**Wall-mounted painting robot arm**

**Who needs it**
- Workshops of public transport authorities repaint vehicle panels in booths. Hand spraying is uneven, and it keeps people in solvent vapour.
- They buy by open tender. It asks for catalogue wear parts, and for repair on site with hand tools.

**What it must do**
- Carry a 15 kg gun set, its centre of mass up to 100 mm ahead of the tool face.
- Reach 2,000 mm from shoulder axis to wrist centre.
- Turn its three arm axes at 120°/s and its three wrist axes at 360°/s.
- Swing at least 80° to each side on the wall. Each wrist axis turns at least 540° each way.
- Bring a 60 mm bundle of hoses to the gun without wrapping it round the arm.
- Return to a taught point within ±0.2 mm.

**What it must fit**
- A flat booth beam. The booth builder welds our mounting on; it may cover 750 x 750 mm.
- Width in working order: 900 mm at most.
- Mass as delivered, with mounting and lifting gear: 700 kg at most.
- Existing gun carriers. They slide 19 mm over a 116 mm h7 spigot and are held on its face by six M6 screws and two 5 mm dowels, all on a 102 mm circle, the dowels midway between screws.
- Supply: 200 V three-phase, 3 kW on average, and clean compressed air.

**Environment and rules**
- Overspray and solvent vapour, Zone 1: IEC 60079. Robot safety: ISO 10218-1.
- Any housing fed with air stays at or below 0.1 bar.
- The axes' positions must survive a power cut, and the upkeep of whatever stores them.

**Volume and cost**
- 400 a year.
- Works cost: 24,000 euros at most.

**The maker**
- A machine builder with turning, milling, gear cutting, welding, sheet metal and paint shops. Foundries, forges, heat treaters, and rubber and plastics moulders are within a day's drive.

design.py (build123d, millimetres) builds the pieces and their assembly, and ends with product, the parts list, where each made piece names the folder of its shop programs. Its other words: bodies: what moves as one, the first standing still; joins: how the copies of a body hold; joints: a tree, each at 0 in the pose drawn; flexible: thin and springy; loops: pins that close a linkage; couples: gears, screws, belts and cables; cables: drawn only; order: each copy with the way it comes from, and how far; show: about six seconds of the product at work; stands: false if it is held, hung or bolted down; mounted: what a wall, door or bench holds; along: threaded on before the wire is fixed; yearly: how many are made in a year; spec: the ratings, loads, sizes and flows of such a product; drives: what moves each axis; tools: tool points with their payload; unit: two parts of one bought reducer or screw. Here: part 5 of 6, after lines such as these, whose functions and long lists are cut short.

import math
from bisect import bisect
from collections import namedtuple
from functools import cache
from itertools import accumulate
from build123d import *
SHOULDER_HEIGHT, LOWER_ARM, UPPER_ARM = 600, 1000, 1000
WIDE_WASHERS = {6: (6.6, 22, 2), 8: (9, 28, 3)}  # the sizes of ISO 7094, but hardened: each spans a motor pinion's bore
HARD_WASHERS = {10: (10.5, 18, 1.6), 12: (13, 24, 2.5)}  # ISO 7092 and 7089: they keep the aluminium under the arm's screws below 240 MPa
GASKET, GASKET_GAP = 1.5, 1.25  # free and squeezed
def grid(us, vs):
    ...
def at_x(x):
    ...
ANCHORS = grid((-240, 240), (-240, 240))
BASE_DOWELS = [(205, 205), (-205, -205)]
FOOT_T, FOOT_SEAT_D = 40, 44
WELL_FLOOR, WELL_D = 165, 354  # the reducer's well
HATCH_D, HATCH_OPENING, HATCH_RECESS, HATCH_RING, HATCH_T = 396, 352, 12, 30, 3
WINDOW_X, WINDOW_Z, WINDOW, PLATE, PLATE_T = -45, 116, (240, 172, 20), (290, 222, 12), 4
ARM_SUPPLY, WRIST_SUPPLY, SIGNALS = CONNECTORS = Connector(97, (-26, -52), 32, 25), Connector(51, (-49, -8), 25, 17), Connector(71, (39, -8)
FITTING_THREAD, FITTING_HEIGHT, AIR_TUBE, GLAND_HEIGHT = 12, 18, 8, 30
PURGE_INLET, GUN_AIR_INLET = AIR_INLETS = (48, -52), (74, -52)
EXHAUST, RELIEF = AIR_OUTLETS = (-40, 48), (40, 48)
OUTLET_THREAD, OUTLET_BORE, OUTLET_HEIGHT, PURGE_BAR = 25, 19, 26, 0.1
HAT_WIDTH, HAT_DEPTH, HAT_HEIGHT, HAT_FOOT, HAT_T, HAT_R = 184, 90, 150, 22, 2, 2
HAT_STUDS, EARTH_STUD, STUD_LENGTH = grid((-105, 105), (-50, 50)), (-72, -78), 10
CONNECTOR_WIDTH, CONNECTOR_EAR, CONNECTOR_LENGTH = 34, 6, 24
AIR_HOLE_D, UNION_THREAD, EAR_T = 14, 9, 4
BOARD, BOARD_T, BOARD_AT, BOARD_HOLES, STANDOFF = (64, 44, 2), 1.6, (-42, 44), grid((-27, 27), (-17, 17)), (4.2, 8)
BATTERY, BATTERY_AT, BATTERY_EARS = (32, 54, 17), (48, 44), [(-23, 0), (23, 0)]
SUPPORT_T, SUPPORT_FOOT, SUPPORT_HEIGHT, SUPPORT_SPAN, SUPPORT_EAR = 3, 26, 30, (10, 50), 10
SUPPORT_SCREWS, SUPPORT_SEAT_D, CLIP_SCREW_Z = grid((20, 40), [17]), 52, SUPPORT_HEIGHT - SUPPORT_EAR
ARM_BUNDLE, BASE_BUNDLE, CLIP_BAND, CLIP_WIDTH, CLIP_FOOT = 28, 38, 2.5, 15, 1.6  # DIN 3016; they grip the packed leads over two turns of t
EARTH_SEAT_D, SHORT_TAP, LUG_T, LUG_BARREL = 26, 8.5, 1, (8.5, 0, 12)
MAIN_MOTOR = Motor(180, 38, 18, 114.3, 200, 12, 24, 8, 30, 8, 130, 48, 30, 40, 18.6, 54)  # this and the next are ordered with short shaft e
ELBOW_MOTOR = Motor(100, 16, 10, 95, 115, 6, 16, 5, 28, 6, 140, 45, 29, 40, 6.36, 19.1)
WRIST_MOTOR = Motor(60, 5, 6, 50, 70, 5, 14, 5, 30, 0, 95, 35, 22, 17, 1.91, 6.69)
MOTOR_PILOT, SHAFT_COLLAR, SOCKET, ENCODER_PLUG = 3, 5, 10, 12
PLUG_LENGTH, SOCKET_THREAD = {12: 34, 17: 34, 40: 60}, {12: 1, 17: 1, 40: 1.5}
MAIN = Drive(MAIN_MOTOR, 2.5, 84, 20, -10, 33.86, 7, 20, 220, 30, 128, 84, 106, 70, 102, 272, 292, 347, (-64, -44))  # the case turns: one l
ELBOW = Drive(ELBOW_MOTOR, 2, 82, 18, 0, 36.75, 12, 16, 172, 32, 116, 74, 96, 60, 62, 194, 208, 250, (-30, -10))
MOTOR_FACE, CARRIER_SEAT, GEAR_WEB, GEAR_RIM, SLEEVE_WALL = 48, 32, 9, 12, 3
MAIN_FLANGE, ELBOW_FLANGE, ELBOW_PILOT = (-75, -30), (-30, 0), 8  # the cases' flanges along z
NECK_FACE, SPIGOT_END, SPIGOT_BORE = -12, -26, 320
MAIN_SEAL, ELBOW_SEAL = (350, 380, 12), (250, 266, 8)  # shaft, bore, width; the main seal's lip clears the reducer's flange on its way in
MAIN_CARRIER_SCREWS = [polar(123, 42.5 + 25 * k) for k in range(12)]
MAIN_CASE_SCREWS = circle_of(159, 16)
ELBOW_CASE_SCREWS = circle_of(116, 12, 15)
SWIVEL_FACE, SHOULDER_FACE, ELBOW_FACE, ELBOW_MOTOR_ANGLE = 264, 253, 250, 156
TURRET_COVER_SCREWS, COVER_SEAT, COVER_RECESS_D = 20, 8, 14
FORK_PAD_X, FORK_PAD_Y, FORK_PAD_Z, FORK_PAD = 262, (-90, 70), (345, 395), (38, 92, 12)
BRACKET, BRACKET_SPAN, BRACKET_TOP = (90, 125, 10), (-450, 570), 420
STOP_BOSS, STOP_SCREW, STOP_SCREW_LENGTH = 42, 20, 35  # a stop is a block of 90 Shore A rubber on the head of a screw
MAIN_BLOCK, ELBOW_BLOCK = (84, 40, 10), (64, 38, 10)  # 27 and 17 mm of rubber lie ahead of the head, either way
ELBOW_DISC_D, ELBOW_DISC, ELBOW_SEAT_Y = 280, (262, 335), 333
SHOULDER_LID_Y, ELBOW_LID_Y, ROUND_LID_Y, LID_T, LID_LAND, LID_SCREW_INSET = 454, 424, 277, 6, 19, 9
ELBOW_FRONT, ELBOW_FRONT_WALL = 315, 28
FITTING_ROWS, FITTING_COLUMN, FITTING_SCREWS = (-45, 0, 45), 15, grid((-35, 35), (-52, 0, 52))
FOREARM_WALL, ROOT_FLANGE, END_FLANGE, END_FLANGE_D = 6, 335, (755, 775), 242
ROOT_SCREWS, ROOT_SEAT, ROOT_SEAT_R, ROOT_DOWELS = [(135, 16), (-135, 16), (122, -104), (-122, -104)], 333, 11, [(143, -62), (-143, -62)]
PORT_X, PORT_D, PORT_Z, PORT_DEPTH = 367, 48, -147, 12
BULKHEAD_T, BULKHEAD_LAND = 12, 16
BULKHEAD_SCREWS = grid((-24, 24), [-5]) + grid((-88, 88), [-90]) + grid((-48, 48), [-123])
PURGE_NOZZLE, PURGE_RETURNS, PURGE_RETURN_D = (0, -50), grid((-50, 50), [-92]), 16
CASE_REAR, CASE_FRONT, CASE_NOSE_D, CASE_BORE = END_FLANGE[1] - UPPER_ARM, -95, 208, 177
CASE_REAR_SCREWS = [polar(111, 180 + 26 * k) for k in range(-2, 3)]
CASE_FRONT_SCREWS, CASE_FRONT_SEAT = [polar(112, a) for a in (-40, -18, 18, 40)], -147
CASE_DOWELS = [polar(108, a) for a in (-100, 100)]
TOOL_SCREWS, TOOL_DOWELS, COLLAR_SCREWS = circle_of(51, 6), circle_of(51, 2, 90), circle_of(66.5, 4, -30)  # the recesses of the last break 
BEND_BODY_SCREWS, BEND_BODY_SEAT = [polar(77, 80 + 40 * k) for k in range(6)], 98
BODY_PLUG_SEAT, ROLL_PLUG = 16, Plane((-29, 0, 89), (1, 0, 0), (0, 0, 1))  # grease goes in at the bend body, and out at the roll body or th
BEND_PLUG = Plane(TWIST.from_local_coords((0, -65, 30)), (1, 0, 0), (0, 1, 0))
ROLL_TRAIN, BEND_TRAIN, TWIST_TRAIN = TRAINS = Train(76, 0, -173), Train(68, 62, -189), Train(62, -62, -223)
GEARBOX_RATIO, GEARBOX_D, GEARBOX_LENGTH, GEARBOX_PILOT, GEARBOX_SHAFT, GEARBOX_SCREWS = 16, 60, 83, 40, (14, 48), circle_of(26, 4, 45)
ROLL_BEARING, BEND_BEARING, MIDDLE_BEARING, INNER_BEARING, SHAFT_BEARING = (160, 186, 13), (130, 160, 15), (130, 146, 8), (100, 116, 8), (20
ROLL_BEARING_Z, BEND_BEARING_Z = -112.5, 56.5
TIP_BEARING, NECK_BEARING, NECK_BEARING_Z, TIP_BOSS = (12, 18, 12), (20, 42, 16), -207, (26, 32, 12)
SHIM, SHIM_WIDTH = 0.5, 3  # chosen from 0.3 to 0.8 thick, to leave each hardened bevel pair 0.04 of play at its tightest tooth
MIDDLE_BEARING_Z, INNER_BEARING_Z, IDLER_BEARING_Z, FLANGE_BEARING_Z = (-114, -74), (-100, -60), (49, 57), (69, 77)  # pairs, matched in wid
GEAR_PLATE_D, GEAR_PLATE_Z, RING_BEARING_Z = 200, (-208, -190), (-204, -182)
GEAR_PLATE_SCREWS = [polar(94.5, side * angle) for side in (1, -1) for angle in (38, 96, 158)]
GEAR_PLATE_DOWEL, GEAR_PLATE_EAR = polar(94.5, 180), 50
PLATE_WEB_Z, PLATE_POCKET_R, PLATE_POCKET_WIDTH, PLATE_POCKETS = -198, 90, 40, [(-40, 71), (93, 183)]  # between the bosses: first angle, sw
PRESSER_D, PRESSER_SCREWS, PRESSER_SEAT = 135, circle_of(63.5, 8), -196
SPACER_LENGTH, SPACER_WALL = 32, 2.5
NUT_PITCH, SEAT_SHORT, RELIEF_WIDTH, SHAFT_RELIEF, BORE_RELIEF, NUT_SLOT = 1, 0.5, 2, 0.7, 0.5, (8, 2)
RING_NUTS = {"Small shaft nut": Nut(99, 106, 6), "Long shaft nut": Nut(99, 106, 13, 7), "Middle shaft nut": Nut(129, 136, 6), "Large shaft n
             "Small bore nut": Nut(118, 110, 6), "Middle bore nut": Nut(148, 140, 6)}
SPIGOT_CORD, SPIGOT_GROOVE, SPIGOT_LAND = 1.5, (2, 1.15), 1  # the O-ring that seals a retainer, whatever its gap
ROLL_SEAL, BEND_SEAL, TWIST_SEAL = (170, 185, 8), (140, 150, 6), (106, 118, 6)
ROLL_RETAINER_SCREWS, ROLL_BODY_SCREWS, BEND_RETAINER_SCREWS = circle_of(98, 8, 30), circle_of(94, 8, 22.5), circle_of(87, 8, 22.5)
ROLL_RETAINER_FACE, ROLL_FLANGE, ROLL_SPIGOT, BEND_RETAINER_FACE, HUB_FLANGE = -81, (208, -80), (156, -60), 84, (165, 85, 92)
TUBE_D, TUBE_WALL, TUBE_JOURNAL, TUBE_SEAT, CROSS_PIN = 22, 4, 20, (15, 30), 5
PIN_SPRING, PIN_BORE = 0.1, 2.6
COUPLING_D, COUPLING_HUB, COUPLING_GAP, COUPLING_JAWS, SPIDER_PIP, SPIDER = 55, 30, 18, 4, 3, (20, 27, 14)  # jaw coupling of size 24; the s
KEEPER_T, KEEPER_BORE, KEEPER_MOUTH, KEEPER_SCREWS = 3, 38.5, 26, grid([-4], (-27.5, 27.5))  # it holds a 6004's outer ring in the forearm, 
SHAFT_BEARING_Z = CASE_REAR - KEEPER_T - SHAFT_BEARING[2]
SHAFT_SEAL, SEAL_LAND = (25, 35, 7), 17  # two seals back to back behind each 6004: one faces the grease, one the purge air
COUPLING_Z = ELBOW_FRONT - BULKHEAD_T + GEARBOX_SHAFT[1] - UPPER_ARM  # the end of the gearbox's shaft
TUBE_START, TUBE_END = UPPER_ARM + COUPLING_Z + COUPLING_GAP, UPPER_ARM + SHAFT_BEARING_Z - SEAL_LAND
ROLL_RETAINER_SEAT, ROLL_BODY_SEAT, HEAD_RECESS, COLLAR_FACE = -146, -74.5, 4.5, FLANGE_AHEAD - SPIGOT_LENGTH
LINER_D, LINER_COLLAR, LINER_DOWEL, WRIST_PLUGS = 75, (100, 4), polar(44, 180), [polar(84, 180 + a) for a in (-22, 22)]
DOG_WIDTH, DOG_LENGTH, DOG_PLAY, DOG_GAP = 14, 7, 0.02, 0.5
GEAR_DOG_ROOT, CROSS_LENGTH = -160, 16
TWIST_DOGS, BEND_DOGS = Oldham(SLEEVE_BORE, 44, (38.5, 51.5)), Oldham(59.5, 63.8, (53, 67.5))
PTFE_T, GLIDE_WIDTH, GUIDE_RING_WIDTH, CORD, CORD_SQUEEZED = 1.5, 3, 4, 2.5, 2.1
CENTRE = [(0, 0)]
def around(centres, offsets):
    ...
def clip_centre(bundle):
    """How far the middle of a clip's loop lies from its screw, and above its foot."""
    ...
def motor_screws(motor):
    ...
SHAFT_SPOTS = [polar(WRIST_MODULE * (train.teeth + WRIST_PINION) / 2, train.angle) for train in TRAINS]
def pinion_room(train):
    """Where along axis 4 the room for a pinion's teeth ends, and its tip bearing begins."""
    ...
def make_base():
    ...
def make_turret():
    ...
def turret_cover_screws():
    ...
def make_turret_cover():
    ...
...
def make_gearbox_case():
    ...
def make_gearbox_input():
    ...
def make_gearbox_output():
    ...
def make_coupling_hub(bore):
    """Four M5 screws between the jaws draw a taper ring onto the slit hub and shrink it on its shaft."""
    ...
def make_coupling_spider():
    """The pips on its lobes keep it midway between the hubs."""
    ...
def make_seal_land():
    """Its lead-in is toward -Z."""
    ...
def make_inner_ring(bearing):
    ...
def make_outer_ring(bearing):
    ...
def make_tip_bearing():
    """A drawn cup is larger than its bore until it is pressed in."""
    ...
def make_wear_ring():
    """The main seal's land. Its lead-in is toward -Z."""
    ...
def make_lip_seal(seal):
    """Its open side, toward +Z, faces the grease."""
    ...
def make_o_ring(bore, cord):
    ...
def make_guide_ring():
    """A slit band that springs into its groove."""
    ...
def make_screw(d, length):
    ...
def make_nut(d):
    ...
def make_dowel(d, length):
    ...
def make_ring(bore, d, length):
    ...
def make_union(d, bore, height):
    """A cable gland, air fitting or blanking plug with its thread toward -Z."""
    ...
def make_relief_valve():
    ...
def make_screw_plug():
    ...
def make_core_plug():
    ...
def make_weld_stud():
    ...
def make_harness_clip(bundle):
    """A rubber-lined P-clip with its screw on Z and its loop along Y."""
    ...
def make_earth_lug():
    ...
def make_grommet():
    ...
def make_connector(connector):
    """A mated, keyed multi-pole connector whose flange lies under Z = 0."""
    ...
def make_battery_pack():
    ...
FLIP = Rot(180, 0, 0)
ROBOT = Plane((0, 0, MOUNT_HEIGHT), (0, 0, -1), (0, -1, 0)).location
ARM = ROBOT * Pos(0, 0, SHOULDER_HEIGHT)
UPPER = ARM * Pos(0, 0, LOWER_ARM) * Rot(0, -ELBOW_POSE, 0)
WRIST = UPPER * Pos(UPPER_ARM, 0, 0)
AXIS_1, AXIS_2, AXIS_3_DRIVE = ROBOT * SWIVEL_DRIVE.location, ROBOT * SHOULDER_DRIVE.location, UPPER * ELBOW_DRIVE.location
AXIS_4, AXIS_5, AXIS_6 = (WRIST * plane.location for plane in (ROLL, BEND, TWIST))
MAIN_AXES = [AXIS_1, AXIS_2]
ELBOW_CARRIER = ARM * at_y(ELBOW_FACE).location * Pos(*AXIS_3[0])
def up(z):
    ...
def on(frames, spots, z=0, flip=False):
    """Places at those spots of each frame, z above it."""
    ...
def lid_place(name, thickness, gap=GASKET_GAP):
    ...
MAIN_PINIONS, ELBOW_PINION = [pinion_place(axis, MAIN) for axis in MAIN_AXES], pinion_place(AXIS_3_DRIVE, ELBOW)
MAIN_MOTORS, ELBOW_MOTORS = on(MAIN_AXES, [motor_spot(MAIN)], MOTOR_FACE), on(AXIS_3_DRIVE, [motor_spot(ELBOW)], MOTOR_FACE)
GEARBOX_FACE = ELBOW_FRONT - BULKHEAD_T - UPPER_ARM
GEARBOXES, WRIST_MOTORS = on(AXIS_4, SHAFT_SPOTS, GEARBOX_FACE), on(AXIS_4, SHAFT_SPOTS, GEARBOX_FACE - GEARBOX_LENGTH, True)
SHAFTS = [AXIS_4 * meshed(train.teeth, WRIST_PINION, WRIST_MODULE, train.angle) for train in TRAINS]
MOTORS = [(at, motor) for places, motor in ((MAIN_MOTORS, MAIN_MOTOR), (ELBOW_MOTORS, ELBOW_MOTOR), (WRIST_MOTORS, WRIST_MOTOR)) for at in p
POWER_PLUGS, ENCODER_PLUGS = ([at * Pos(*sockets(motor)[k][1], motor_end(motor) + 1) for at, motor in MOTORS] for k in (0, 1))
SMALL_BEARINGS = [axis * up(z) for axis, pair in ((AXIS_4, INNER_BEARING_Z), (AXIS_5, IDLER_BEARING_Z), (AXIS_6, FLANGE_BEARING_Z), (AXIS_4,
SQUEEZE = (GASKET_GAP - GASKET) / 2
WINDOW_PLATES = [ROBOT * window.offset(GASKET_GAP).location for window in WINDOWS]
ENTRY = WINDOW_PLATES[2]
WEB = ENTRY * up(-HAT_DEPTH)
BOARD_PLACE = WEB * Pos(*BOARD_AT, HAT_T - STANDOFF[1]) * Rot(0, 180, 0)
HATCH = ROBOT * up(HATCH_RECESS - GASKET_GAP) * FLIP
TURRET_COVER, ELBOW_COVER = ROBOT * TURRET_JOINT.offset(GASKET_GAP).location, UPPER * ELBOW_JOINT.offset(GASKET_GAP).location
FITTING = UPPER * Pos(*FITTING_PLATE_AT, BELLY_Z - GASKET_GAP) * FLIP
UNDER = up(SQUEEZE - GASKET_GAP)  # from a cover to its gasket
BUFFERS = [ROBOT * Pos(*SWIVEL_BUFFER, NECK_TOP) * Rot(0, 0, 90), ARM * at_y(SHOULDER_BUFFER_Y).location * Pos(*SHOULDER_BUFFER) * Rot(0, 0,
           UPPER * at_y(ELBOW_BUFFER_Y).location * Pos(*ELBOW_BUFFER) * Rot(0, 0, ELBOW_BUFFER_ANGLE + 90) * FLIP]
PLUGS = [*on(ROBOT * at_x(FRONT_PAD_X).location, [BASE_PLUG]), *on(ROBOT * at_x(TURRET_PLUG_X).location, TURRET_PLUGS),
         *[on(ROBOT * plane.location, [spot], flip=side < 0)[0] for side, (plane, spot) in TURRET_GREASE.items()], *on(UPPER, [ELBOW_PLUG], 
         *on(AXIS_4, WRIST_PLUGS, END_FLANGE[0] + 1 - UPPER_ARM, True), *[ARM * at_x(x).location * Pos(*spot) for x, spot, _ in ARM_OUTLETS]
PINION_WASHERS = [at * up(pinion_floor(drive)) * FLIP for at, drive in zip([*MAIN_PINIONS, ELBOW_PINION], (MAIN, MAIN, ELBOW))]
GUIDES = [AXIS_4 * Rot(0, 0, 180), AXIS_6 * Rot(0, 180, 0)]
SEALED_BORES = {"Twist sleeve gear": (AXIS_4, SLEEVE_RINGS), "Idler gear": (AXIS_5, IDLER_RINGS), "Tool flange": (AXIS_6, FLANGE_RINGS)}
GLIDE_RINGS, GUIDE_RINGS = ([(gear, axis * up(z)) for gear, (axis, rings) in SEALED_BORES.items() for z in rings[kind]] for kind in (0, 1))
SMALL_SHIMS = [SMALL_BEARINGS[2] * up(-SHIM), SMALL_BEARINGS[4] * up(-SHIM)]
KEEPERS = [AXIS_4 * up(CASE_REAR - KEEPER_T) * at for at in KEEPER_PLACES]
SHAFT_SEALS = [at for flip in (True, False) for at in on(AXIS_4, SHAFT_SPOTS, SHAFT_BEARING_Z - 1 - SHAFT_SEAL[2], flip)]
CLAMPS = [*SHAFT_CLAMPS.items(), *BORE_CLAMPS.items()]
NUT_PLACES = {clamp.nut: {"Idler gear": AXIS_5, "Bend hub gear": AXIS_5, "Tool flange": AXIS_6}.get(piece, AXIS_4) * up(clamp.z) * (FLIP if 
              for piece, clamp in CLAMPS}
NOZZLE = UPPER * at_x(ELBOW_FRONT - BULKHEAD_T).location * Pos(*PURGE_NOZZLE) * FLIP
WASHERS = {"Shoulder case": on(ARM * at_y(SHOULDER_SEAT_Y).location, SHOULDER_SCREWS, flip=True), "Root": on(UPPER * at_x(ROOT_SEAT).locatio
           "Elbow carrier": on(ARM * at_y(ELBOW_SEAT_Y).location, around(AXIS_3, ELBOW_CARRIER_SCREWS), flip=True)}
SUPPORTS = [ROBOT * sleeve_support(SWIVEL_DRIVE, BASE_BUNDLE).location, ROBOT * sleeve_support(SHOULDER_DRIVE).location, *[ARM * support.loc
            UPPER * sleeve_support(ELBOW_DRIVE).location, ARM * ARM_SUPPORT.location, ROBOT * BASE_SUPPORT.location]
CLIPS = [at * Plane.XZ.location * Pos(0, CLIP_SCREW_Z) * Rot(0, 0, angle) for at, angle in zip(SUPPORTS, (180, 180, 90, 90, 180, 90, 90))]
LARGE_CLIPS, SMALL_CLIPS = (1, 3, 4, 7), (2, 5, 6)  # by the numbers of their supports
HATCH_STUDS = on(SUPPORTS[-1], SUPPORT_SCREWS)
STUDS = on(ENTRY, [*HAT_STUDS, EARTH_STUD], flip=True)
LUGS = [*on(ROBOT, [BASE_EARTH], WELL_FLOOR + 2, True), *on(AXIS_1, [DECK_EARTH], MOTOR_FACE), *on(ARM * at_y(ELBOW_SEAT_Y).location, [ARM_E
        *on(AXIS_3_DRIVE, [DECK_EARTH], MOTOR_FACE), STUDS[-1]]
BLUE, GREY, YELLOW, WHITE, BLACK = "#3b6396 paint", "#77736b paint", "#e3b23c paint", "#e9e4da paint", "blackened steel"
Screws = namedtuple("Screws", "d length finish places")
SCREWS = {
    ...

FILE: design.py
    "Swivel case screw": Screws(12, 40, BLACK, on(ROBOT, MAIN_CASE_SCREWS, WELL_FLOOR + 2, True)),
    "Swivel carrier screw": Screws(12, 50, BLACK, on(AXIS_1, MAIN_CARRIER_SCREWS, CARRIER_SEAT)),
    "Shoulder carrier screw": Screws(12, 50, BLACK, on(AXIS_2, MAIN_CARRIER_SCREWS, CARRIER_SEAT)),
    "Centre gear screw": Screws(6, 20, BLACK, on(MAIN_AXES, hub_screws(MAIN), MAIN.gear_z + GEAR_WEB) + on(AXIS_3_DRIVE, hub_screws(ELBOW), ELBOW.gear_z + GEAR_WEB)),
    "Main motor screw": Screws(12, 35, BLACK, on(MAIN_MOTORS, motor_screws(MAIN_MOTOR), MAIN_MOTOR.flange)),
    "Turret cover screw": Screws(6, 20, BLUE, on(TURRET_COVER, turret_cover_screws(), COVER_SEAT)),
    "Transport screw": Screws(12, 25, YELLOW, [at for side in (1, -1) for at in on(ROBOT * Plane.YZ.location, grid(FORK_PAD_Y, FORK_PAD_Z), side * (FORK_PAD_X + BRACKET[2]), side < 0)]),
    "Shoulder case screw": Screws(12, 65, BLUE, on(WASHERS["Shoulder case"], CENTRE, HARD_WASHERS[12][2])),
    **{f"{name} lid screw": Screws(6, 16, BLUE, on(lid_place(name, LID_T), lid.screws, LID_T * (lid.out < 0), lid.out > 0)) for name, lid in LIDS.items()},
    "Elbow carrier screw": Screws(10, 40, BLUE, on(WASHERS["Elbow carrier"], CENTRE, HARD_WASHERS[10][2])),
    "Elbow case screw": Screws(10, 50, BLACK, on(AXIS_3_DRIVE, ELBOW_CASE_SCREWS, ELBOW_FLANGE[0], True)),
    "Elbow motor screw": Screws(6, 20, BLACK, on(ELBOW_MOTORS, motor_screws(ELBOW_MOTOR), ELBOW_MOTOR.flange)),
    "Elbow cover screw": Screws(6, 20, BLUE, on(ELBOW_COVER, elbow_cover_screws(), COVER_SEAT)),
    "Fitting plate screw": Screws(5, 12, BLUE, on(FITTING, FITTING_SCREWS, PLATE_T)),
    "Root screw": Screws(12, 45, BLUE, on(WASHERS["Root"], CENTRE, HARD_WASHERS[12][2])),
    "Bulkhead screw": Screws(6, 25, BLACK, on(UPPER * at_x(ELBOW_FRONT - BULKHEAD_T).location, BULKHEAD_SCREWS, flip=True)),
    "Gearbox screw": Screws(5, 20, BLACK, on(GEARBOXES, GEARBOX_SCREWS, BULKHEAD_T)),
    "Wrist motor screw": Screws(5, 16, BLACK, on(WRIST_MOTORS, motor_screws(WRIST_MOTOR), WRIST_MOTOR.flange)),
    "Upper wrist screw": Screws(6, 30, BLUE, on(AXIS_4, CASE_REAR_SCREWS, END_FLANGE[0] + 1 - UPPER_ARM, True)),
    "Lower wrist screw": Screws(6, 90, GREY, on(AXIS_4, CASE_FRONT_SCREWS, CASE_FRONT_SEAT)),
    "Keeper screw": Screws(5, 12, BLACK, on(KEEPERS, KEEPER_SCREWS, KEEPER_T)),
    "Presser screw": Screws(4, 12, BLACK, on(AXIS_4, PRESSER_SCREWS, PRESSER_SEAT)),
    "Gear plate screw": Screws(5, 16, BLACK, on(AXIS_4, GEAR_PLATE_SCREWS, PLATE_WEB_Z, True)),
    "Roll retainer screw": Screws(5, 60, BLACK, on(AXIS_4, ROLL_RETAINER_SCREWS, ROLL_RETAINER_SEAT, True)),
    "Roll body screw": Screws(5, 12, BLACK, on(AXIS_4, ROLL_BODY_SCREWS, ROLL_BODY_SEAT, True)),
    "Bend retainer screw": Screws(4, 12, BLACK, on(AXIS_5, BEND_RETAINER_SCREWS, BEND_RETAINER_FACE - HEAD_RECESS)),
    "Bend body screw": Screws(5, 12, "stainless steel", on(AXIS_5, BEND_BODY_SCREWS, BEND_BODY_SEAT)),
    "Collar screw": Screws(4, 16, "stainless steel", on(AXIS_6, COLLAR_SCREWS, COLLAR_FACE - HEAD_RECESS)),
    "Stop screw": Screws(STOP_SCREW, STOP_SCREW_LENGTH, BLACK, BUFFERS),
}


def screws(name):
    return [at * make_screw(SCREWS[name].d, SCREWS[name].length) for at in SCREWS[name].places]


def ring_nuts(name):
    return [at * make_ring_nut(RING_NUTS[name]) for nut, at in NUT_PLACES.items() if nut.startswith(name)]


def spigot_ring(axis, bearing, z):
    """The O-ring, stretched into its groove, of the retainer on the bearing at z."""
    return axis * up(z + bearing[2] + SPIGOT_LAND + SPIGOT_GROOVE[0] / 2) * make_o_ring(groove_root(bearing), SPIGOT_CORD)


if __name__ == "__main__":
    assembly = Compound(children=[
        ROBOT * make_wall_plate(),  # Wall plate-1
        ROBOT * make_base(),  # Base-1
        *[at * make_dowel(12, 30) for at in on(ROBOT, BASE_DOWELS, -15)],  # Base dowel
        *[at * make_ring(21, 37, 3) for at in on(ROBOT, ANCHORS, FOOT_T)],  # Anchor washer
        *[at * make_lid("Window", PLATE_T) for at in WINDOW_PLATES[:2]],  # Blank plate
        ENTRY * make_entry_plate(),  # Entry plate-1
        *[at * UNDER * make_gasket("Window") for at in WINDOW_PLATES],  # Window gasket
        HATCH * make_lid("Hatch", HATCH_T),  # Hatch-1
        HATCH * UNDER * make_gasket("Hatch"),  # Hatch gasket-1
        ENTRY * Pos(*ARM_SUPPLY.at, PLATE_T) * make_union(ARM_SUPPLY.gland, ARM_SUPPLY.cable + 1, GLAND_HEIGHT),  # Large cable gland-1
        *[ENTRY * Pos(*c.at, PLATE_T) * make_union(c.gland, c.cable + 1, GLAND_HEIGHT) for c in CONNECTORS[1:]],  # Cable gland
        *[at * make_union(FITTING_THREAD, AIR_TUBE, FITTING_HEIGHT) for at in on(ENTRY, AIR_INLETS, PLATE_T) + on(FITTING, FITTINGS[3:], PLATE_T)],  # Air fitting
        ENTRY * Pos(*EXHAUST, PLATE_T) * make_union(OUTLET_THREAD, OUTLET_BORE, OUTLET_HEIGHT),  # Exhaust union-1
        ENTRY * Pos(*RELIEF, PLATE_T) * make_relief_valve(),  # Relief valve-1
        NOZZLE * make_union(FITTING_THREAD, AIR_TUBE, FITTING_HEIGHT),  # Purge nozzle-1
        ENTRY * Pos(*ARM_SUPPLY.at) * FLIP * make_nut(ARM_SUPPLY.gland),  # Large gland nut-1
        *[at * make_nut(OUTLET_THREAD) for at in on(ENTRY, [WRIST_SUPPLY.at, SIGNALS.at, *AIR_OUTLETS], flip=True)],  # Gland nut
        *[at * make_nut(FITTING_THREAD) for at in on(ENTRY, AIR_INLETS, flip=True) + on(FITTING, FITTINGS, flip=True)],  # Fitting nut
        *[at * make_weld_stud() for at in STUDS + HATCH_STUDS],  # Weld stud
        *[at * make_nut(6) for at in on(STUDS[:4], CENTRE, HAT_T) + on(STUDS[4], CENTRE, LUG_T) + on(HATCH_STUDS, CENTRE, SUPPORT_T)],  # Stud nut
        *[at * make_nut(4) for at in on(WEB, WEB_SCREWS, HAT_T)],  # Connector nut
        *[at * make_earth_lug() for at in LUGS],  # Earth lug
        *[at * make_harness_support() for at in SUPPORTS],  # Harness support
        *[CLIPS[n - 1] * make_harness_clip(BASE_BUNDLE) for n in LARGE_CLIPS],  # Large harness clip
        *[CLIPS[n - 1] * make_harness_clip(ARM_BUNDLE) for n in SMALL_CLIPS],  # Harness clip
        *[at * make_nut(6) for at in on(CLIPS, CENTRE, -SUPPORT_T, True)],  # Clip nut
        ENTRY * make_connector_bracket(),  # Connector bracket-1
        *[at * make_grommet() for at in on(WEB, AIR_INLETS)],  # Grommet
        WEB * Pos(*ARM_SUPPLY.at) * make_connector(ARM_SUPPLY),  # Base connector-1
        WEB * Pos(*WRIST_SUPPLY.at) * make_connector(WRIST_SUPPLY),  # Wrist power connector-1
        WEB * Pos(*SIGNALS.at) * make_connector(SIGNALS),  # Signal connector-1
        WEB * Pos(*BATTERY_AT) * make_battery_pack(),  # Battery pack-1
        *[at * make_ring(3, *STANDOFF) for at in on(BOARD_PLACE, BOARD_HOLES, -STANDOFF[1])],  # Standoff
        BOARD_PLACE * make_battery_board(),  # Battery board-1
        *[at * make_buffer(MAIN_BLOCK) for at in BUFFERS[:2]],  # Stop buffer
        BUFFERS[2] * make_buffer(ELBOW_BLOCK),  # Elbow stop buffer-1
        *[at * make_reducer_case(MAIN) for at in MAIN_AXES],  # Main reducer case
        *[at * make_reducer_carrier(MAIN) for at in MAIN_AXES],  # Main reducer carrier
        *[at * make_reducer_input(MAIN) for at in MAIN_AXES],  # Main reducer input
        *[at * make_centre_gear(MAIN) for at in MAIN_AXES],  # Main centre gear
        *[at * make_cable_sleeve(MAIN) for at in MAIN_AXES],  # Main cable sleeve
        *[at * up(-MAIN.length) * make_lip_seal(sleeve_seal(MAIN)) for at in MAIN_AXES],  # Main sleeve seal
        *[at * up(SPIGOT_END + MAIN_SEAL[2]) * FLIP * make_lip_seal(MAIN_SEAL) for at in MAIN_AXES],  # Main seal
        *[at * up(NECK_FACE) * make_wear_ring() for at in MAIN_AXES],  # Wear ring
        *[at * make_motor_pinion(MAIN) for at in MAIN_PINIONS],  # Main pinion
        *[at * make_ring(*WIDE_WASHERS[8]) for at in PINION_WASHERS[:2]],  # Main pinion washer
        *[at * make_motor_stator(MAIN_MOTOR) for at in MAIN_MOTORS],  # Main motor stator
        *[at * up(MOTOR_FACE) * make_motor_rotor(MAIN_MOTOR) for at in MAIN_PINIONS],  # Main motor rotor
        *[at * make_motor_brake(MAIN_MOTOR) for at in MAIN_MOTORS],  # Main motor brake
        *[at * make_motor_encoder(MAIN_MOTOR) for at in MAIN_MOTORS],  # Main motor encoder
        ROBOT * make_turret(),  # Turret-1
        TURRET_COVER * make_turret_cover(),  # Turret cover-1
        TURRET_COVER * UNDER * make_gasket("Turret cover"),  # Turret gasket-1
        ROBOT * Pos(FORK_PAD_X, 0, BRACKET_TOP) * make_transport_bracket(1),  # Lower transport bracket-1
        ROBOT * Pos(-FORK_PAD_X, 0, BRACKET_TOP) * make_transport_bracket(-1),  # Upper transport bracket-1
        ARM * make_lower_arm(),  # Lower arm-1
        *[at * make_ring(*HARD_WASHERS[12]) for at in WASHERS["Shoulder case"]],  # Shoulder case washer
        *[at * make_ring(*HARD_WASHERS[10]) for at in WASHERS["Elbow carrier"]],  # Elbow carrier washer
        lid_place("Shoulder", LID_T) * make_lid("Shoulder", LID_T),  # Shoulder lid-1
        lid_place("Shoulder", GASKET, SQUEEZE) * make_gasket("Shoulder"),  # Shoulder lid gasket-1
        lid_place("Elbow", LID_T) * make_lid("Elbow", LID_T),  # Elbow lid-1
        lid_place("Elbow", GASKET, SQUEEZE) * make_gasket("Elbow"),  # Elbow lid gasket-1
        lid_place("Round", LID_T) * make_lid("Round", LID_T),  # Round lid-1
        lid_place("Round", GASKET, SQUEEZE) * make_gasket("Round"),  # Round lid gasket-1
        AXIS_3_DRIVE * make_reducer_case(ELBOW),  # Elbow reducer case-1
        ELBOW_CARRIER * make_reducer_carrier(ELBOW),  # Elbow reducer carrier-1
        AXIS_3_DRIVE * make_reducer_input(ELBOW),  # Elbow reducer input-1
        AXIS_3_DRIVE * make_centre_gear(ELBOW),  # Elbow centre gear-1
        AXIS_3_DRIVE * make_cable_sleeve(ELBOW),  # Elbow cable sleeve-1
        ELBOW_CARRIER * up(-ELBOW.length) * make_lip_seal(sleeve_seal(ELBOW)),  # Elbow sleeve seal-1
        ELBOW_CARRIER * up(ELBOW_FACE - ELBOW_DISC[0]) * FLIP * make_lip_seal(ELBOW_SEAL),  # Elbow seal-1
        ELBOW_PINION * make_motor_pinion(ELBOW),  # Elbow pinion-1
        PINION_WASHERS[2] * make_ring(*WIDE_WASHERS[6]),  # Elbow pinion washer-1
        ELBOW_MOTORS[0] * make_motor_stator(ELBOW_MOTOR),  # Elbow motor stator-1
        ELBOW_PINION * up(MOTOR_FACE) * make_motor_rotor(ELBOW_MOTOR),  # Elbow motor rotor-1
        ELBOW_MOTORS[0] * make_motor_brake(ELBOW_MOTOR),  # Elbow motor brake-1
        ELBOW_MOTORS[0] * make_motor_encoder(ELBOW_MOTOR),  # Elbow motor encoder-1
        UPPER * make_elbow_housing(),  # Elbow housing-1
        ELBOW_COVER * make_elbow_cover(),  # Elbow cover-1
        ELBOW_COVER * UNDER * make_gasket("Elbow cover"),  # Elbow gasket-1
        FITTING * make_fitting_plate(),  # Fitting plate-1
        FITTING * UNDER * make_gasket("Fitting"),  # Fitting gasket-1
        *[at * make_union(FITTING_THREAD, 0, 6) for at in on(FITTING, FITTINGS[:3], PLATE_T)],  # Blanking plug
        UPPER * make_forearm(),  # Forearm-1
        *[at * make_ring(*HARD_WASHERS[12]) for at in WASHERS["Root"]],  # Root washer
        *[at * make_dowel(8, 20) for at in on(UPPER * at_x(ELBOW_FRONT - 10).location, ROOT_DOWELS)],  # Root dowel
        *[at * make_dowel(6, 16) for at in on(AXIS_4, CASE_DOWELS, CASE_REAR - 8) + on(AXIS_4, [GEAR_PLATE_DOWEL], GEAR_PLATE_Z[1] - 8)],  # Wrist dowel
        UPPER * Pos(PORT_X, 0, PORT_Z + PORT_DEPTH) * FLIP * make_core_plug(),  # Core plug-1
        UPPER * Pos(ELBOW_FRONT, 0, 0) * make_motor_bulkhead(),  # Motor bulkhead-1
        *[at * make_gearbox_case() for at in GEARBOXES],  # Gearbox case
        *[at * make_gearbox_input() for at in GEARBOXES],  # Gearbox input
        *[at * up(GEARBOX_FACE) * make_gearbox_output() for at in SHAFTS],  # Gearbox output
        *[at * make_motor_stator(WRIST_MOTOR) for at in WRIST_MOTORS],  # Wrist motor stator
        *[at * make_motor_rotor(WRIST_MOTOR) for at in WRIST_MOTORS],  # Wrist motor rotor
        *[at * make_motor_brake(WRIST_MOTOR) for at in WRIST_MOTORS],  # Wrist motor brake
        *[at * make_motor_encoder(WRIST_MOTOR) for at in WRIST_MOTORS],  # Wrist motor encoder
        *[at * make_plug(MAIN_MOTOR.plug) for at in POWER_PLUGS[:3]],  # Main power plug

        *[at * make_plug(WRIST_MOTOR.plug) for at in POWER_PLUGS[3:]],  # Power plug
        *[at * make_plug(ENCODER_PLUG) for at in ENCODER_PLUGS],  # Encoder plug
        *[at * up(COUPLING_Z) * make_coupling_hub(GEARBOX_SHAFT[0]) for at in SHAFTS],  # Gearbox coupling
        *[at * up(COUPLING_Z + (COUPLING_GAP - SPIDER[2]) / 2) * make_coupling_spider() for at in SHAFTS],  # Coupling spider
        *[at * up(COUPLING_Z + COUPLING_GAP) * Rot(0, 0, 180 / COUPLING_JAWS) * FLIP * make_coupling_hub(TUBE_JOURNAL) for at in SHAFTS],  # Shaft coupling
        *[at * up(TUBE_START - UPPER_ARM) * make_drive_tube() for at in SHAFTS],  # Drive tube
        *[at * Pos(-TUBE_D / 2, 0, PIN_Z) * Rot(0, 90, 0) * make_ring(PIN_BORE, CROSS_PIN + PIN_SPRING, TUBE_D) for at in SHAFTS],  # Cross pin
        *[at * up(SHAFT_BEARING_Z) * make_inner_ring(SHAFT_BEARING) for at in SHAFTS],  # Shaft bearing inner
        *[at * up(SHAFT_BEARING_Z) * make_outer_ring(SHAFT_BEARING) for at in SHAFTS],  # Shaft bearing outer
        *[at * make_bearing_keeper() for at in KEEPERS],  # Bearing keeper
        *[at * up(SHAFT_BEARING_Z) * make_seal_land() for at in SHAFTS],  # Shaft wear ring
        *[at * make_lip_seal(SHAFT_SEAL) for at in SHAFT_SEALS],  # Shaft seal
        *[at * make_tip_bearing() for n in (0, 2) for at in on(AXIS_4, [SHAFT_SPOTS[n]], pinion_room(TRAINS[n]))],  # Tip bearing
        SHAFTS[1] * up(NECK_BEARING_Z) * make_inner_ring(NECK_BEARING),  # Neck bearing inner-1
        SHAFTS[1] * up(NECK_BEARING_Z) * make_outer_ring(NECK_BEARING),  # Neck bearing outer-1
        SHAFTS[1] * up(NECK_BEARING_Z - PINION_SPACER) * make_spacer(NECK_BEARING, PINION_SPACER),  # Pinion spacer-1
        SHAFTS[0] * make_drive_pinion(ROLL_TRAIN),  # Roll pinion-1
        SHAFTS[1] * make_drive_pinion(BEND_TRAIN),  # Bend pinion-1
        SHAFTS[2] * make_drive_pinion(TWIST_TRAIN),  # Twist pinion-1
        AXIS_4 * make_hose_liner(),  # Hose liner-1
        AXIS_4 * Pos(*LINER_DOWEL, CASE_REAR - 12) * make_dowel(4, 12),  # Liner dowel-1
        *[at * make_hose_guide() for at in GUIDES],  # Hose guide
        *[at * make_o_ring(LINER_D + 2 * PTFE_T, CORD) for _, at in GLIDE_RINGS],  # O-ring
        *[at * up(-GLIDE_WIDTH / 2) * make_ring(LINER_D, LINER_D + 2 * PTFE_T, GLIDE_WIDTH) for _, at in GLIDE_RINGS],  # Glide ring
        *[at * up(-GUIDE_RING_WIDTH / 2) * make_guide_ring() for _, at in GUIDE_RINGS],  # Guide ring
        WRIST * make_gear_case(),  # Wrist gear case-1
        AXIS_4 * up(ROLL_BEARING_Z) * make_inner_ring(ROLL_BEARING),  # Roll bearing inner-1
        AXIS_4 * up(ROLL_BEARING_Z) * make_outer_ring(ROLL_BEARING),  # Roll bearing outer-1
        AXIS_4 * make_roll_retainer(),  # Roll retainer-1
        AXIS_4 * up(ROLL_RETAINER_FACE) * FLIP * make_lip_seal(ROLL_SEAL),  # Roll seal-1
        AXIS_4 * make_roll_sleeve(),  # Roll sleeve gear-1
        AXIS_4 * make_bend_sleeve(),  # Bend sleeve gear-1
        AXIS_4 * make_twist_sleeve(),  # Twist sleeve gear-1
        AXIS_4 * make_gear_plate(),  # Gear plate-1
        AXIS_4 * make_bend_ring_gear(),  # Bend ring gear-1
        AXIS_4 * make_twist_ring_gear(),  # Twist ring gear-1
        AXIS_4 * make_presser_ring(),  # Presser ring-1
        AXIS_4 * up(GEAR_DOG_ROOT + DOG_GAP) * make_cross_ring(BEND_DOGS),  # Bend cross ring-1
        AXIS_4 * up(GEAR_DOG_ROOT + DOG_GAP) * make_cross_ring(TWIST_DOGS),  # Twist cross ring-1
        *[AXIS_4 * up(z) * make_inner_ring(MIDDLE_BEARING) for z in MIDDLE_BEARING_Z],  # Middle bearing inner
        *[AXIS_4 * up(z) * make_outer_ring(MIDDLE_BEARING) for z in MIDDLE_BEARING_Z],  # Middle bearing outer
        *[at * make_inner_ring(INNER_BEARING) for at in SMALL_BEARINGS],  # Small bearing inner
        *[at * make_outer_ring(INNER_BEARING) for at in SMALL_BEARINGS],  # Small bearing outer
        AXIS_4 * up(MIDDLE_BEARING_Z[1] - SPACER_LENGTH) * make_spacer(MIDDLE_BEARING),  # Bend spacer-1
        AXIS_4 * up(INNER_BEARING_Z[1] - SPACER_LENGTH) * make_spacer(INNER_BEARING),  # Twist spacer-1
        AXIS_4 * up(MIDDLE_BEARING_Z[1] - SPACER_LENGTH) * make_spacer(MIDDLE_BEARING, outer=True),  # Bend outer spacer-1
        AXIS_4 * up(INNER_BEARING_Z[1] - SPACER_LENGTH) * make_spacer(INNER_BEARING, outer=True),  # Twist outer spacer-1
        *ring_nuts("Small shaft nut"),  # Small shaft nut
        *ring_nuts("Long shaft nut"),  # Long shaft nut
        *ring_nuts("Middle shaft nut"),  # Middle shaft nut
        *ring_nuts("Large shaft nut"),  # Large shaft nut
        *ring_nuts("Small bore nut"),  # Small bore nut
        *ring_nuts("Middle bore nut"),  # Middle bore nut
        spigot_ring(AXIS_4, ROLL_BEARING, ROLL_BEARING_Z),  # Roll O-ring-1
        spigot_ring(AXIS_5, BEND_BEARING, BEND_BEARING_Z),  # Bend O-ring-1
        spigot_ring(AXIS_6, INNER_BEARING, FLANGE_BEARING_Z[1]),  # Twist O-ring-1
        *[at * make_shim(INNER_BEARING) for at in SMALL_SHIMS],  # Small shim
        AXIS_5 * up(BEND_BEARING_Z - SHIM) * make_shim(BEND_BEARING),  # Large shim-1
        WRIST * make_roll_body(),  # Roll body-1
        AXIS_5 * up(BEND_BEARING_Z) * make_inner_ring(BEND_BEARING),  # Bend bearing inner-1
        AXIS_5 * up(BEND_BEARING_Z) * make_outer_ring(BEND_BEARING),  # Bend bearing outer-1
        AXIS_5 * make_bend_retainer(),  # Bend retainer-1
        AXIS_5 * up(BEND_RETAINER_FACE) * FLIP * make_lip_seal(BEND_SEAL),  # Bend seal-1
        AXIS_5 * make_bend_hub(),  # Bend hub gear-1
        AXIS_5 * make_idler_gear(),  # Idler gear-1
        WRIST * make_bend_body(),  # Bend body-1
        AXIS_6 * make_flange_collar(),  # Flange collar-1
        AXIS_6 * up(COLLAR_FACE) * FLIP * make_lip_seal(TWIST_SEAL),  # Twist seal-1
        AXIS_6 * make_tool_flange(),  # Tool flange-1
        *screws("Anchor bolt"),  # Anchor bolt
        *screws("Window screw"),  # Window screw
        *screws("Hatch screw"),  # Hatch screw
        *screws("Support screw"),  # Support screw
        *screws("Clip screw"),  # Clip screw
        *screws("Earth screw"),  # Earth screw
        *screws("Main pinion screw"),  # Main pinion screw
        *screws("Elbow pinion screw"),  # Elbow pinion screw
        *screws("Connector screw"),  # Connector screw
        *screws("Board screw"),  # Board screw
        *screws("Swivel case screw"),  # Swivel case screw
        *screws("Swivel carrier screw"),  # Swivel carrier screw
        *screws("Shoulder carrier screw"),  # Shoulder carrier screw
        *screws("Centre gear screw"),  # Centre gear screw
        *screws("Main motor screw"),  # Main motor screw
        *screws("Turret cover screw"),  # Turret cover screw
        *screws("Transport screw"),  # Transport screw
        *screws("Shoulder case screw"),  # Shoulder case screw
        *screws("Shoulder lid screw"),  # Shoulder lid screw
        *screws("Elbow lid screw"),  # Elbow lid screw
        *screws("Round lid screw"),  # Round lid screw
        *screws("Elbow carrier screw"),  # Elbow carrier screw
        *screws("Elbow case screw"),  # Elbow case screw
        *screws("Elbow motor screw"),  # Elbow motor screw
        *screws("Elbow cover screw"),  # Elbow cover screw
        *screws("Fitting plate screw"),  # Fitting plate screw
        *screws("Root screw"),  # Root screw
        *screws("Bulkhead screw"),  # Bulkhead screw
        *screws("Gearbox screw"),  # Gearbox screw
        *screws("Wrist motor screw"),  # Wrist motor screw
        *screws("Upper wrist screw"),  # Upper wrist screw
        *screws("Lower wrist screw"),  # Lower wrist screw
        *screws("Keeper screw"),  # Keeper screw
        *screws("Presser screw"),  # Presser screw
        *screws("Gear plate screw"),  # Gear plate screw
        *screws("Roll retainer screw"),  # Roll retainer screw
        *screws("Roll body screw"),  # Roll body screw
        *screws("Bend retainer screw"),  # Bend retainer screw
        *screws("Bend body screw"),  # Bend body screw
        *screws("Collar screw"),  # Collar screw
        *screws("Stop screw"),  # Stop screw
        *[at * make_screw_plug() for at in PLUGS],  # Screw plug
        *[WRIST * plane.location * make_screw_plug() for plane in (ROLL_PLUG, BEND_PLUG)],  # Wrist screw plug
    ])


# ---- Cables
# Supply rails, all from the controller's cabinet. Three cables come through the glands; their connectors lie inside, in the purged room.
#   200 V three-phase, one servo amplifier a motor: axes 1 and 2 24 A (70 A peak) on 4 x 6 mm2 and axis 3 12 A (42 A) on 4 x 4 mm2, through
#     the base connector; axes 4 to 6 4.2 A (15 A) on 4 x 0.75 mm2, through the wrist power connector. The fourth core is earth.
#   Earth: from the base connector to a stud of its own on the entry plate, and on 4 mm2 from there to base, turret, lower arm and elbow housing.
#   24 V, 4.5 A from the brake outputs: one pair in each power lead. The brakes close without it.
#   5 V, 1.2 A and serial data from the encoder inputs, through intrinsic-safety barriers: the six encoder leads.
#   3.6 V, 0.2 mA from the battery pack through the battery board to the signal connector.
# Stop buttons, booth doors and the purge unit's pressure switch are wired to the cabinet, where they cut the amplifiers and the brake supply.
# Purge air blows from the nozzle in the motor bulkhead down the forearm, and comes back through the bulkhead's two holes and the cable sleeves to
# the open exhaust union. Its hose leads to the flow switch and shut-off valve outside the booth. The relief valve opens at 0.1 bar.
# A second tube takes the gun's air to the middle fitting under the elbow; the other two there are spares, and shut by themselves.
# The harness is clamped untwisted with each joint in the middle of its range. It twists over 0.88 m at axis 1 and 0.65 m at axes 2 and 3,
# which is under 180 degrees a metre.

X, Y, Z = Vector(1, 0, 0), Vector(0, 1, 0), Vector(0, 0, 1)
Lead = namedtuple("Lead", "d base arm", defaults=[None])  # its diameter, and its places in the two packed bundles
POWER_LEADS = [Lead(14, (9.4, -7)), Lead(14, (-9.4, -7)), Lead(12, (2, 5.3), (-0.2, 0)), Lead(7, (-15.1, 1.8), (-8.4, -6)),
               Lead(7, (-2.1, 15), (-0.9, 10.3)), Lead(7, (4.9, 14.4), (5.9, 8.5))]
ENCODER_LEADS = [Lead(6, (3.7, -15.3)), Lead(6, (0, -10.5)), Lead(6, (-8.4, 13.3), (-7, 8.2)), Lead(6, (-10, 7.5), (-8.9, 2.5)),
                 Lead(6, (0, -3.5), (2.6, -10.5)), Lead(6, (-6.6, 2.6), (-3.4, -10.2))]
PURGE_AIR, GUN_AIR, EARTH_LEAD = Lead(AIR_TUBE, (10.9, 9.9), (9.6, 1.9)), Lead(AIR_TUBE, (14.4, 2.7), (7.8, -5.9)), Lead(4, (-15, 7.3), (-11.7, -1.7))
BASE_LOOP = [((40, -120), X), ((140, -20), Y), ((140, 80), Y), ((70, 150), -X), ((0, 80), -Y)]  # round the base's floor: place, heading
BOARD_SOCKETS, SOCKET_PITCH = {"J1": (-22, 5), "J2": (-22, -7), "J3": (16, -12)}, 2.5  # JST XH: pack, spare, encoders


def point(frame, *at):
    return list((frame * Pos(*at)).position)


def way(frame, direction=Z):
    return list((frame * Pos(Vector(direction).normalized())).position - frame.position)


def via(body, frame, at, direction):
    return [body, point(frame, *at), way(frame, direction)]


def in_clip(n, frame):
    """The middle of the n-th clip's loop."""
    reach, r = clip_centre(BASE_BUNDLE if n in LARGE_CLIPS else ARM_BUNDLE)
    return (frame.inverse() * CLIPS[n - 1] * Pos(reach, 0, r)).position


def base_run(lead):
    """A lead's way from the clip in the base, round the loop, to the clip above the first cable sleeve."""
    (a, b), (x, y, z) = lead.base, in_clip(7, ROBOT)
    return [*[via("base", ROBOT, Vector(*spot, z + b) + Z.cross(heading) * a, heading) for spot, heading in [((x, y), X), *BASE_LOOP]],
            via("base", ROBOT, (a, b, 150), Z), via("turret", AXIS_1, (a, b, MOTOR_FACE + CLIP_SCREW_Z), Z)]


def arm_run(lead):
    """Its way on from there to the clip in the elbow housing."""
    (a, b), deck = lead.arm, MOTOR_FACE + CLIP_SCREW_Z
    low, middle, high = (in_clip(n, ARM) + Vector(a, b) for n in (3, 6, 4))
    return [via("turret", ROBOT, (a, b + 8, 470), Z + Y * 0.2), via("turret", ARM, (a, SHOULDER_FACE - deck, -b), Y), via("lower arm", ARM, (a, 345, -b), Y),
            via("lower arm", ARM, (a, 416 + b, 70), Z), *[via("lower arm", ARM, at, Z) for at in (low, middle, high)],
            via("lower arm", ARM, (a - 16, 384 + b, 938), Z + X * 0.3), via("lower arm", ARM, (a, 320, LOWER_ARM + b), -Y),
            via("upper arm", ARM, (a, ELBOW_FACE - deck, LOWER_ARM + b), -Y)]


def lug(n, direction):
    return via(("base", "turret", "lower arm", "upper arm", "base")[n], LUGS[n], LUG_BARREL, direction)


def air_tube(inlet, lead, *end):
    start = [via("base", ENTRY, (*inlet, PLATE_T - UNION_THREAD), -Z), via("base", WEB, (*inlet, -30), -Z)]
    return {"d": lead.d, "finish": "#8fc4ea plastic", "through": [*start, *base_run(lead), *arm_run(lead), *end]}


def motor_lead(k, lead, pole, plug, thread, finish):
    """From a place on the back of the connectors to the plug of the motor of axis k + 1."""
    a, b = lead.base
    body, frame = ("turret", ROBOT) if k < 2 else ("upper arm", UPPER)
    x, y, z = (frame.inverse() * plug * up(PLUG_LENGTH[thread] - 1)).position
    branch = [[((a, b - 10, z), Z), (((a + x) / 2, y, z + (x - a) / 2), X)],
              [((a - 5, -70, 500), Z - Y * 0.6), ((x + 45, y - 55, z - 35), Z - X)],
              [((x / 8 - 4, y, z + 12), -Y), ((x * 0.56, y - 42, z + 6), -X)],
              *[[((x - 46, y + 50, z * 0.8), -Y - Z * 0.2)]] * 3][k]
    return {"d": lead.d, "finish": finish, "through": [via("base", WEB, (*pole, -CONNECTOR_LENGTH), -Z), *base_run(lead), *(arm_run(lead) if lead.arm else []),
                                                        *[via(body, frame, *step) for step in branch], via(body, plug, (0, 0, PLUG_LENGTH[thread] - 1), -Z)]}


POWER_POLES = around([ARM_SUPPLY.at], grid((-30, 30, 0), [0])) + around([WRIST_SUPPLY.at], grid((15, 0, -15), [0]))
SIGNAL_POLES = around([SIGNALS.at], grid((-16, 0, 16), (-7, 7)))
CABLES = [
    *[motor_lead(k, lead, POWER_POLES[k], POWER_PLUGS[k], MOTORS[k][1].plug, "orange rubber") for k, lead in enumerate(POWER_LEADS)],
    *[motor_lead(k, lead, SIGNAL_POLES[k], ENCODER_PLUGS[k], ENCODER_PLUG, "green rubber") for k, lead in enumerate(ENCODER_LEADS)],
    *[{"d": c.cable, "finish": "black rubber", "through": [via("base", ENTRY, (*c.at, PLATE_T + GLAND_HEIGHT), -Z), via("base", WEB, (*c.at, CONNECTOR_LENGTH), -Z)]} for c in CONNECTORS],
    air_tube(PURGE_INLET, PURGE_AIR, via("upper arm", UPPER, (8, 70, -32), -Y - Z * 0.3), via("upper arm", UPPER, (70, *PURGE_NOZZLE), X), via("upper arm", NOZZLE, (0, 0, FITTING_HEIGHT), -Z)),
    air_tube(GUN_AIR_INLET, GUN_AIR, via("upper arm", UPPER, (8, 120, -70), -Z), via("upper arm", FITTING, (*FITTINGS[4], PLATE_T - UNION_THREAD), Z)),
    *[{"d": 1.6, "finish": colour, "through": through} for colour, pole in (("red plastic", 0), ("black plastic", SOCKET_PITCH)) for through in (
        [via("base", WEB, (BATTERY_AT[0] + pole, BATTERY_AT[1], -BATTERY[2]), -Z), via("base", WEB, (14, BATTERY_AT[1] - 8 + 2 * pole, -38), -X),
         via("base", BOARD_PLACE * Pos(-pole, 0), (*BOARD_SOCKETS["J1"], BOARD_T), -Z)],  # battery to board
        [via("base", BOARD_PLACE * Pos(pole, 0), (*BOARD_SOCKETS["J3"], BOARD_T), Z), via("base", WEB, (-8, 18 + 2 * pole, -52), X - Y * 0.3),
         via("base", WEB, (SIGNALS.at[0] - 28, SIGNALS.at[1] + 10 + pole, -CONNECTOR_LENGTH), Z)])],  # board to the signal connector
    *[{"d": 4, "finish": "#9bbf30 plastic", "through": through} for through in (  # earth
        [via("base", WEB, (ARM_SUPPLY.at[0] - 44, ARM_SUPPLY.at[1], -CONNECTOR_LENGTH), -Z), via("base", WEB, (EARTH_STUD[0], ARM_SUPPLY.at[1] - 14, -CONNECTOR_LENGTH - 14), -Y),
         via("base", WEB, (EARTH_STUD[0], -HAT_HEIGHT / 2 - 5, -CONNECTOR_LENGTH), Z), lug(4, -Z)],
        [lug(4, Z), via("base", ROBOT, (-215, 70, 36), X), lug(0, -Z)],
        [lug(0, Z), *base_run(EARTH_LEAD), via("turret", ROBOT, (-12, -35, 385), -Y), lug(1, -Z)],
        [lug(1, Z), *arm_run(EARTH_LEAD)[:-3], lug(2, -Z)],
        [lug(2, Z), via("lower arm", ARM, (-25, 392, 960), Z + X * 0.6), *arm_run(EARTH_LEAD)[-2:], via("upper arm", UPPER, (20, 148, 42), Z), lug(3, -Z)])],
]


# ---- Copies, joints and steps by name


def copies(name, *numbers):
    return [f"{name}-{n}" for n in numbers or range(1, len(SCREWS[name].places) + 1)]


def one(*names, n=1):
    return [f"{name}-{n}" for name in names]


def every(*names):
    return [copy for name in names for copy in copies(name)]


def batch(name, n, size):
    """The n-th set of so many screws."""
    return copies(name)[size * (n - 1):size * n]


def motor_parts(size, n, parts=("stator", "brake", "encoder")):
    return [f"{size} motor {part}-{n}" for part in parts]


def bearing(name, n=1):
    return one(f"{name} bearing inner", f"{name} bearing outer", n=n)


def joint(name, base, moves, frame, direction=Z, **more):
    return {"name": name, "type": "hinge", "on": base, "moves": moves, "at": point(frame, 0, 0, 0), "axis": way(frame, direction), **more}


def put(what, frame=None, direction=Z, travel=80):
    what = [what] if isinstance(what, str) else what
    return {"put": what, "from": way(frame, direction), "travel": travel} if frame else {"put": what}


def drive_in(name, *numbers):
    """Screws that go in the same way."""
    return put(copies(name, *numbers), SCREWS[name].places[numbers[0] - 1 if numbers else 0], Z, SCREWS[name].length + 40)


def led_in(what, frame, *moves):
    """Pieces that come in round a corner; the moves lead out from their place."""
    return {"put": what, "path": [[round(move.length * v, 3) for v in way(frame, move)] for move in moves]}


def group(name, *steps):
    return {"group": name, "steps": list(steps)}


def reducer_group(axis, size, n, frame, gear_set):
    return group(f"{axis} reducer", put([f"{size} reducer {part}-{n}" for part in ("case", "carrier", "input")]), put(f"{size} sleeve seal-{n}", frame, -Z),
                 put(f"{size} centre gear-{n}", frame), drive_in("Centre gear screw", *range(6 * gear_set - 5, 6 * gear_set + 1)))


def motor_group(axis, size, n, frame):
    return group(f"{axis} motor", put(motor_parts(size, n) + [f"{size} motor rotor-{n}"]), put(f"{size} pinion-{n}", frame, -Z),
                 put(f"{size} pinion washer-{n}", frame, -Z), drive_in(f"{size} pinion screw", n))


def support_parts(n):
    clip = f"Large harness clip-{LARGE_CLIPS.index(n) + 1}" if n in LARGE_CLIPS else f"Harness clip-{SMALL_CLIPS.index(n) + 1}"
    return [clip, *one("Harness support", "Clip screw", "Clip nut", n=n), *batch("Support screw", n, 2)]


def clipped(n):
    """The n-th clip is closed round the harness on its support."""
    return group(f"support {n}", put(f"Harness support-{n}"), put(support_parts(n)[0], CLIPS[n - 1]), drive_in("Clip screw", n), put(f"Clip nut-{n}", CLIPS[n - 1], -Z))


def supported(n, travel=560):
    return [clipped(n), put(f"@support {n}", SUPPORTS[n - 1], Z, travel), drive_in("Support screw", 2 * n - 1, 2 * n)]


def washers(name):
    return copies(f"{name} washer", *range(1, len(WASHERS[name]) + 1))


def bolted(name):
    return [put(washers(name), WASHERS[name][0], Z, 100), drive_in(f"{name} screw")]


def bore_rings(gear):
    """The O-rings, glide rings and guide rings in a gear's bore."""
    return [f"{name}-{n}" for name, rings in (("O-ring", GLIDE_RINGS), ("Glide ring", GLIDE_RINGS), ("Guide ring", GUIDE_RINGS)) for n, (seat, _) in enumerate(rings, 1) if seat == gear]


def ringed(gear, direction=Z):
    """A closed glide ring is folded to a kidney shape, let into its groove, and sized with a mandrel."""
    return [put(ring, SEALED_BORES[gear][0], direction) for ring in bore_rings(gear)]


def nuts_on(piece):
    return [clamp.nut for seat, clamp in CLAMPS if seat == piece]


def locked(clamp):
    return put(clamp.nut, NUT_PLACES[clamp.nut], Z, 130)


def ring_threads(piece):
    """The fine threads of a ring nut, or of a piece that takes some, each from the end at which it is entered."""
    if nut := RING_NUTS.get(piece):
        return threads(nut.thread, CENTRE, nut.nose, nut.length, NUT_PITCH, nut.thread > nut.free)
    return [thread for seat, clamp in CLAMPS if seat == piece for nut in [nut_of(clamp)]
            for thread in threads(nut.thread, CENTRE, clamp.z + clamp.way * nut.length, relief_end(clamp), NUT_PITCH, nut.thread < nut.free)]


def earthed(n):
    return [put(f"Earth lug-{n}", LUGS[n - 1], Z, 560), drive_in("Earth screw", n)]


def stopped(n):
    return [drive_in("Stop screw", n), put(STOP_BUFFERS[n - 1], BUFFERS[n - 1])]


def closing(name, gasket, screw, frame, direction=Z, travel=80):
    return [put(gasket, frame, direction, travel), put(name, frame, direction, travel), put(copies(screw), frame, direction, travel)]


ARM_DRIVES = [("swivel", "turret", "Main", 1, MAIN, AXIS_1), ("shoulder", "turret", "Main", 2, MAIN, AXIS_2), ("elbow", "upper arm", "Elbow", 1, ELBOW, AXIS_3_DRIVE)]
WRIST_DRIVES = [("roll", 1, ROLL_TRAIN, "roll", "Roll sleeve gear"), ("bend", 2, BEND_TRAIN, "bend ring", "Bend ring gear"), ("twist", 3, TWIST_TRAIN, "twist ring", "Twist ring gear")]
TRANSPORT, UNSCREWED = {"Lower": 1, "Upper": 2}, 9 * 360  # the brackets with their sets of screws; the turns that free a screw
STOP_BUFFERS = ["Stop buffer-1", "Stop buffer-2", "Elbow stop buffer-1"]
FAR_SIDE = {"Main": "case", "Elbow": "carrier"}  # the part of each reducer that turns against its motor's link
REDUCER_RATINGS = {"Main": (1960, 4900), "Elbow": (980, 2450)}  # N m, rated and at start or stop
GEARBOX_RATINGS, CYCLOID_EFFICIENCY, WRIST_EFFICIENCY = (44, 70), 0.8, 0.9
# The A356 castings are solution treated and aged (T6) before they are machined.
IRON, S235, GEAR_STEEL, HARD_STAINLESS = "ductile iron", "mild steel S235", "case-hardening steel 16MnCr5", "stainless steel 420"
A356, SHEET_ALLOY, BAR_ALLOY, FKM = "aluminium A356", "aluminium 5052-H32", "aluminium 6061-T6", "rubber FKM"
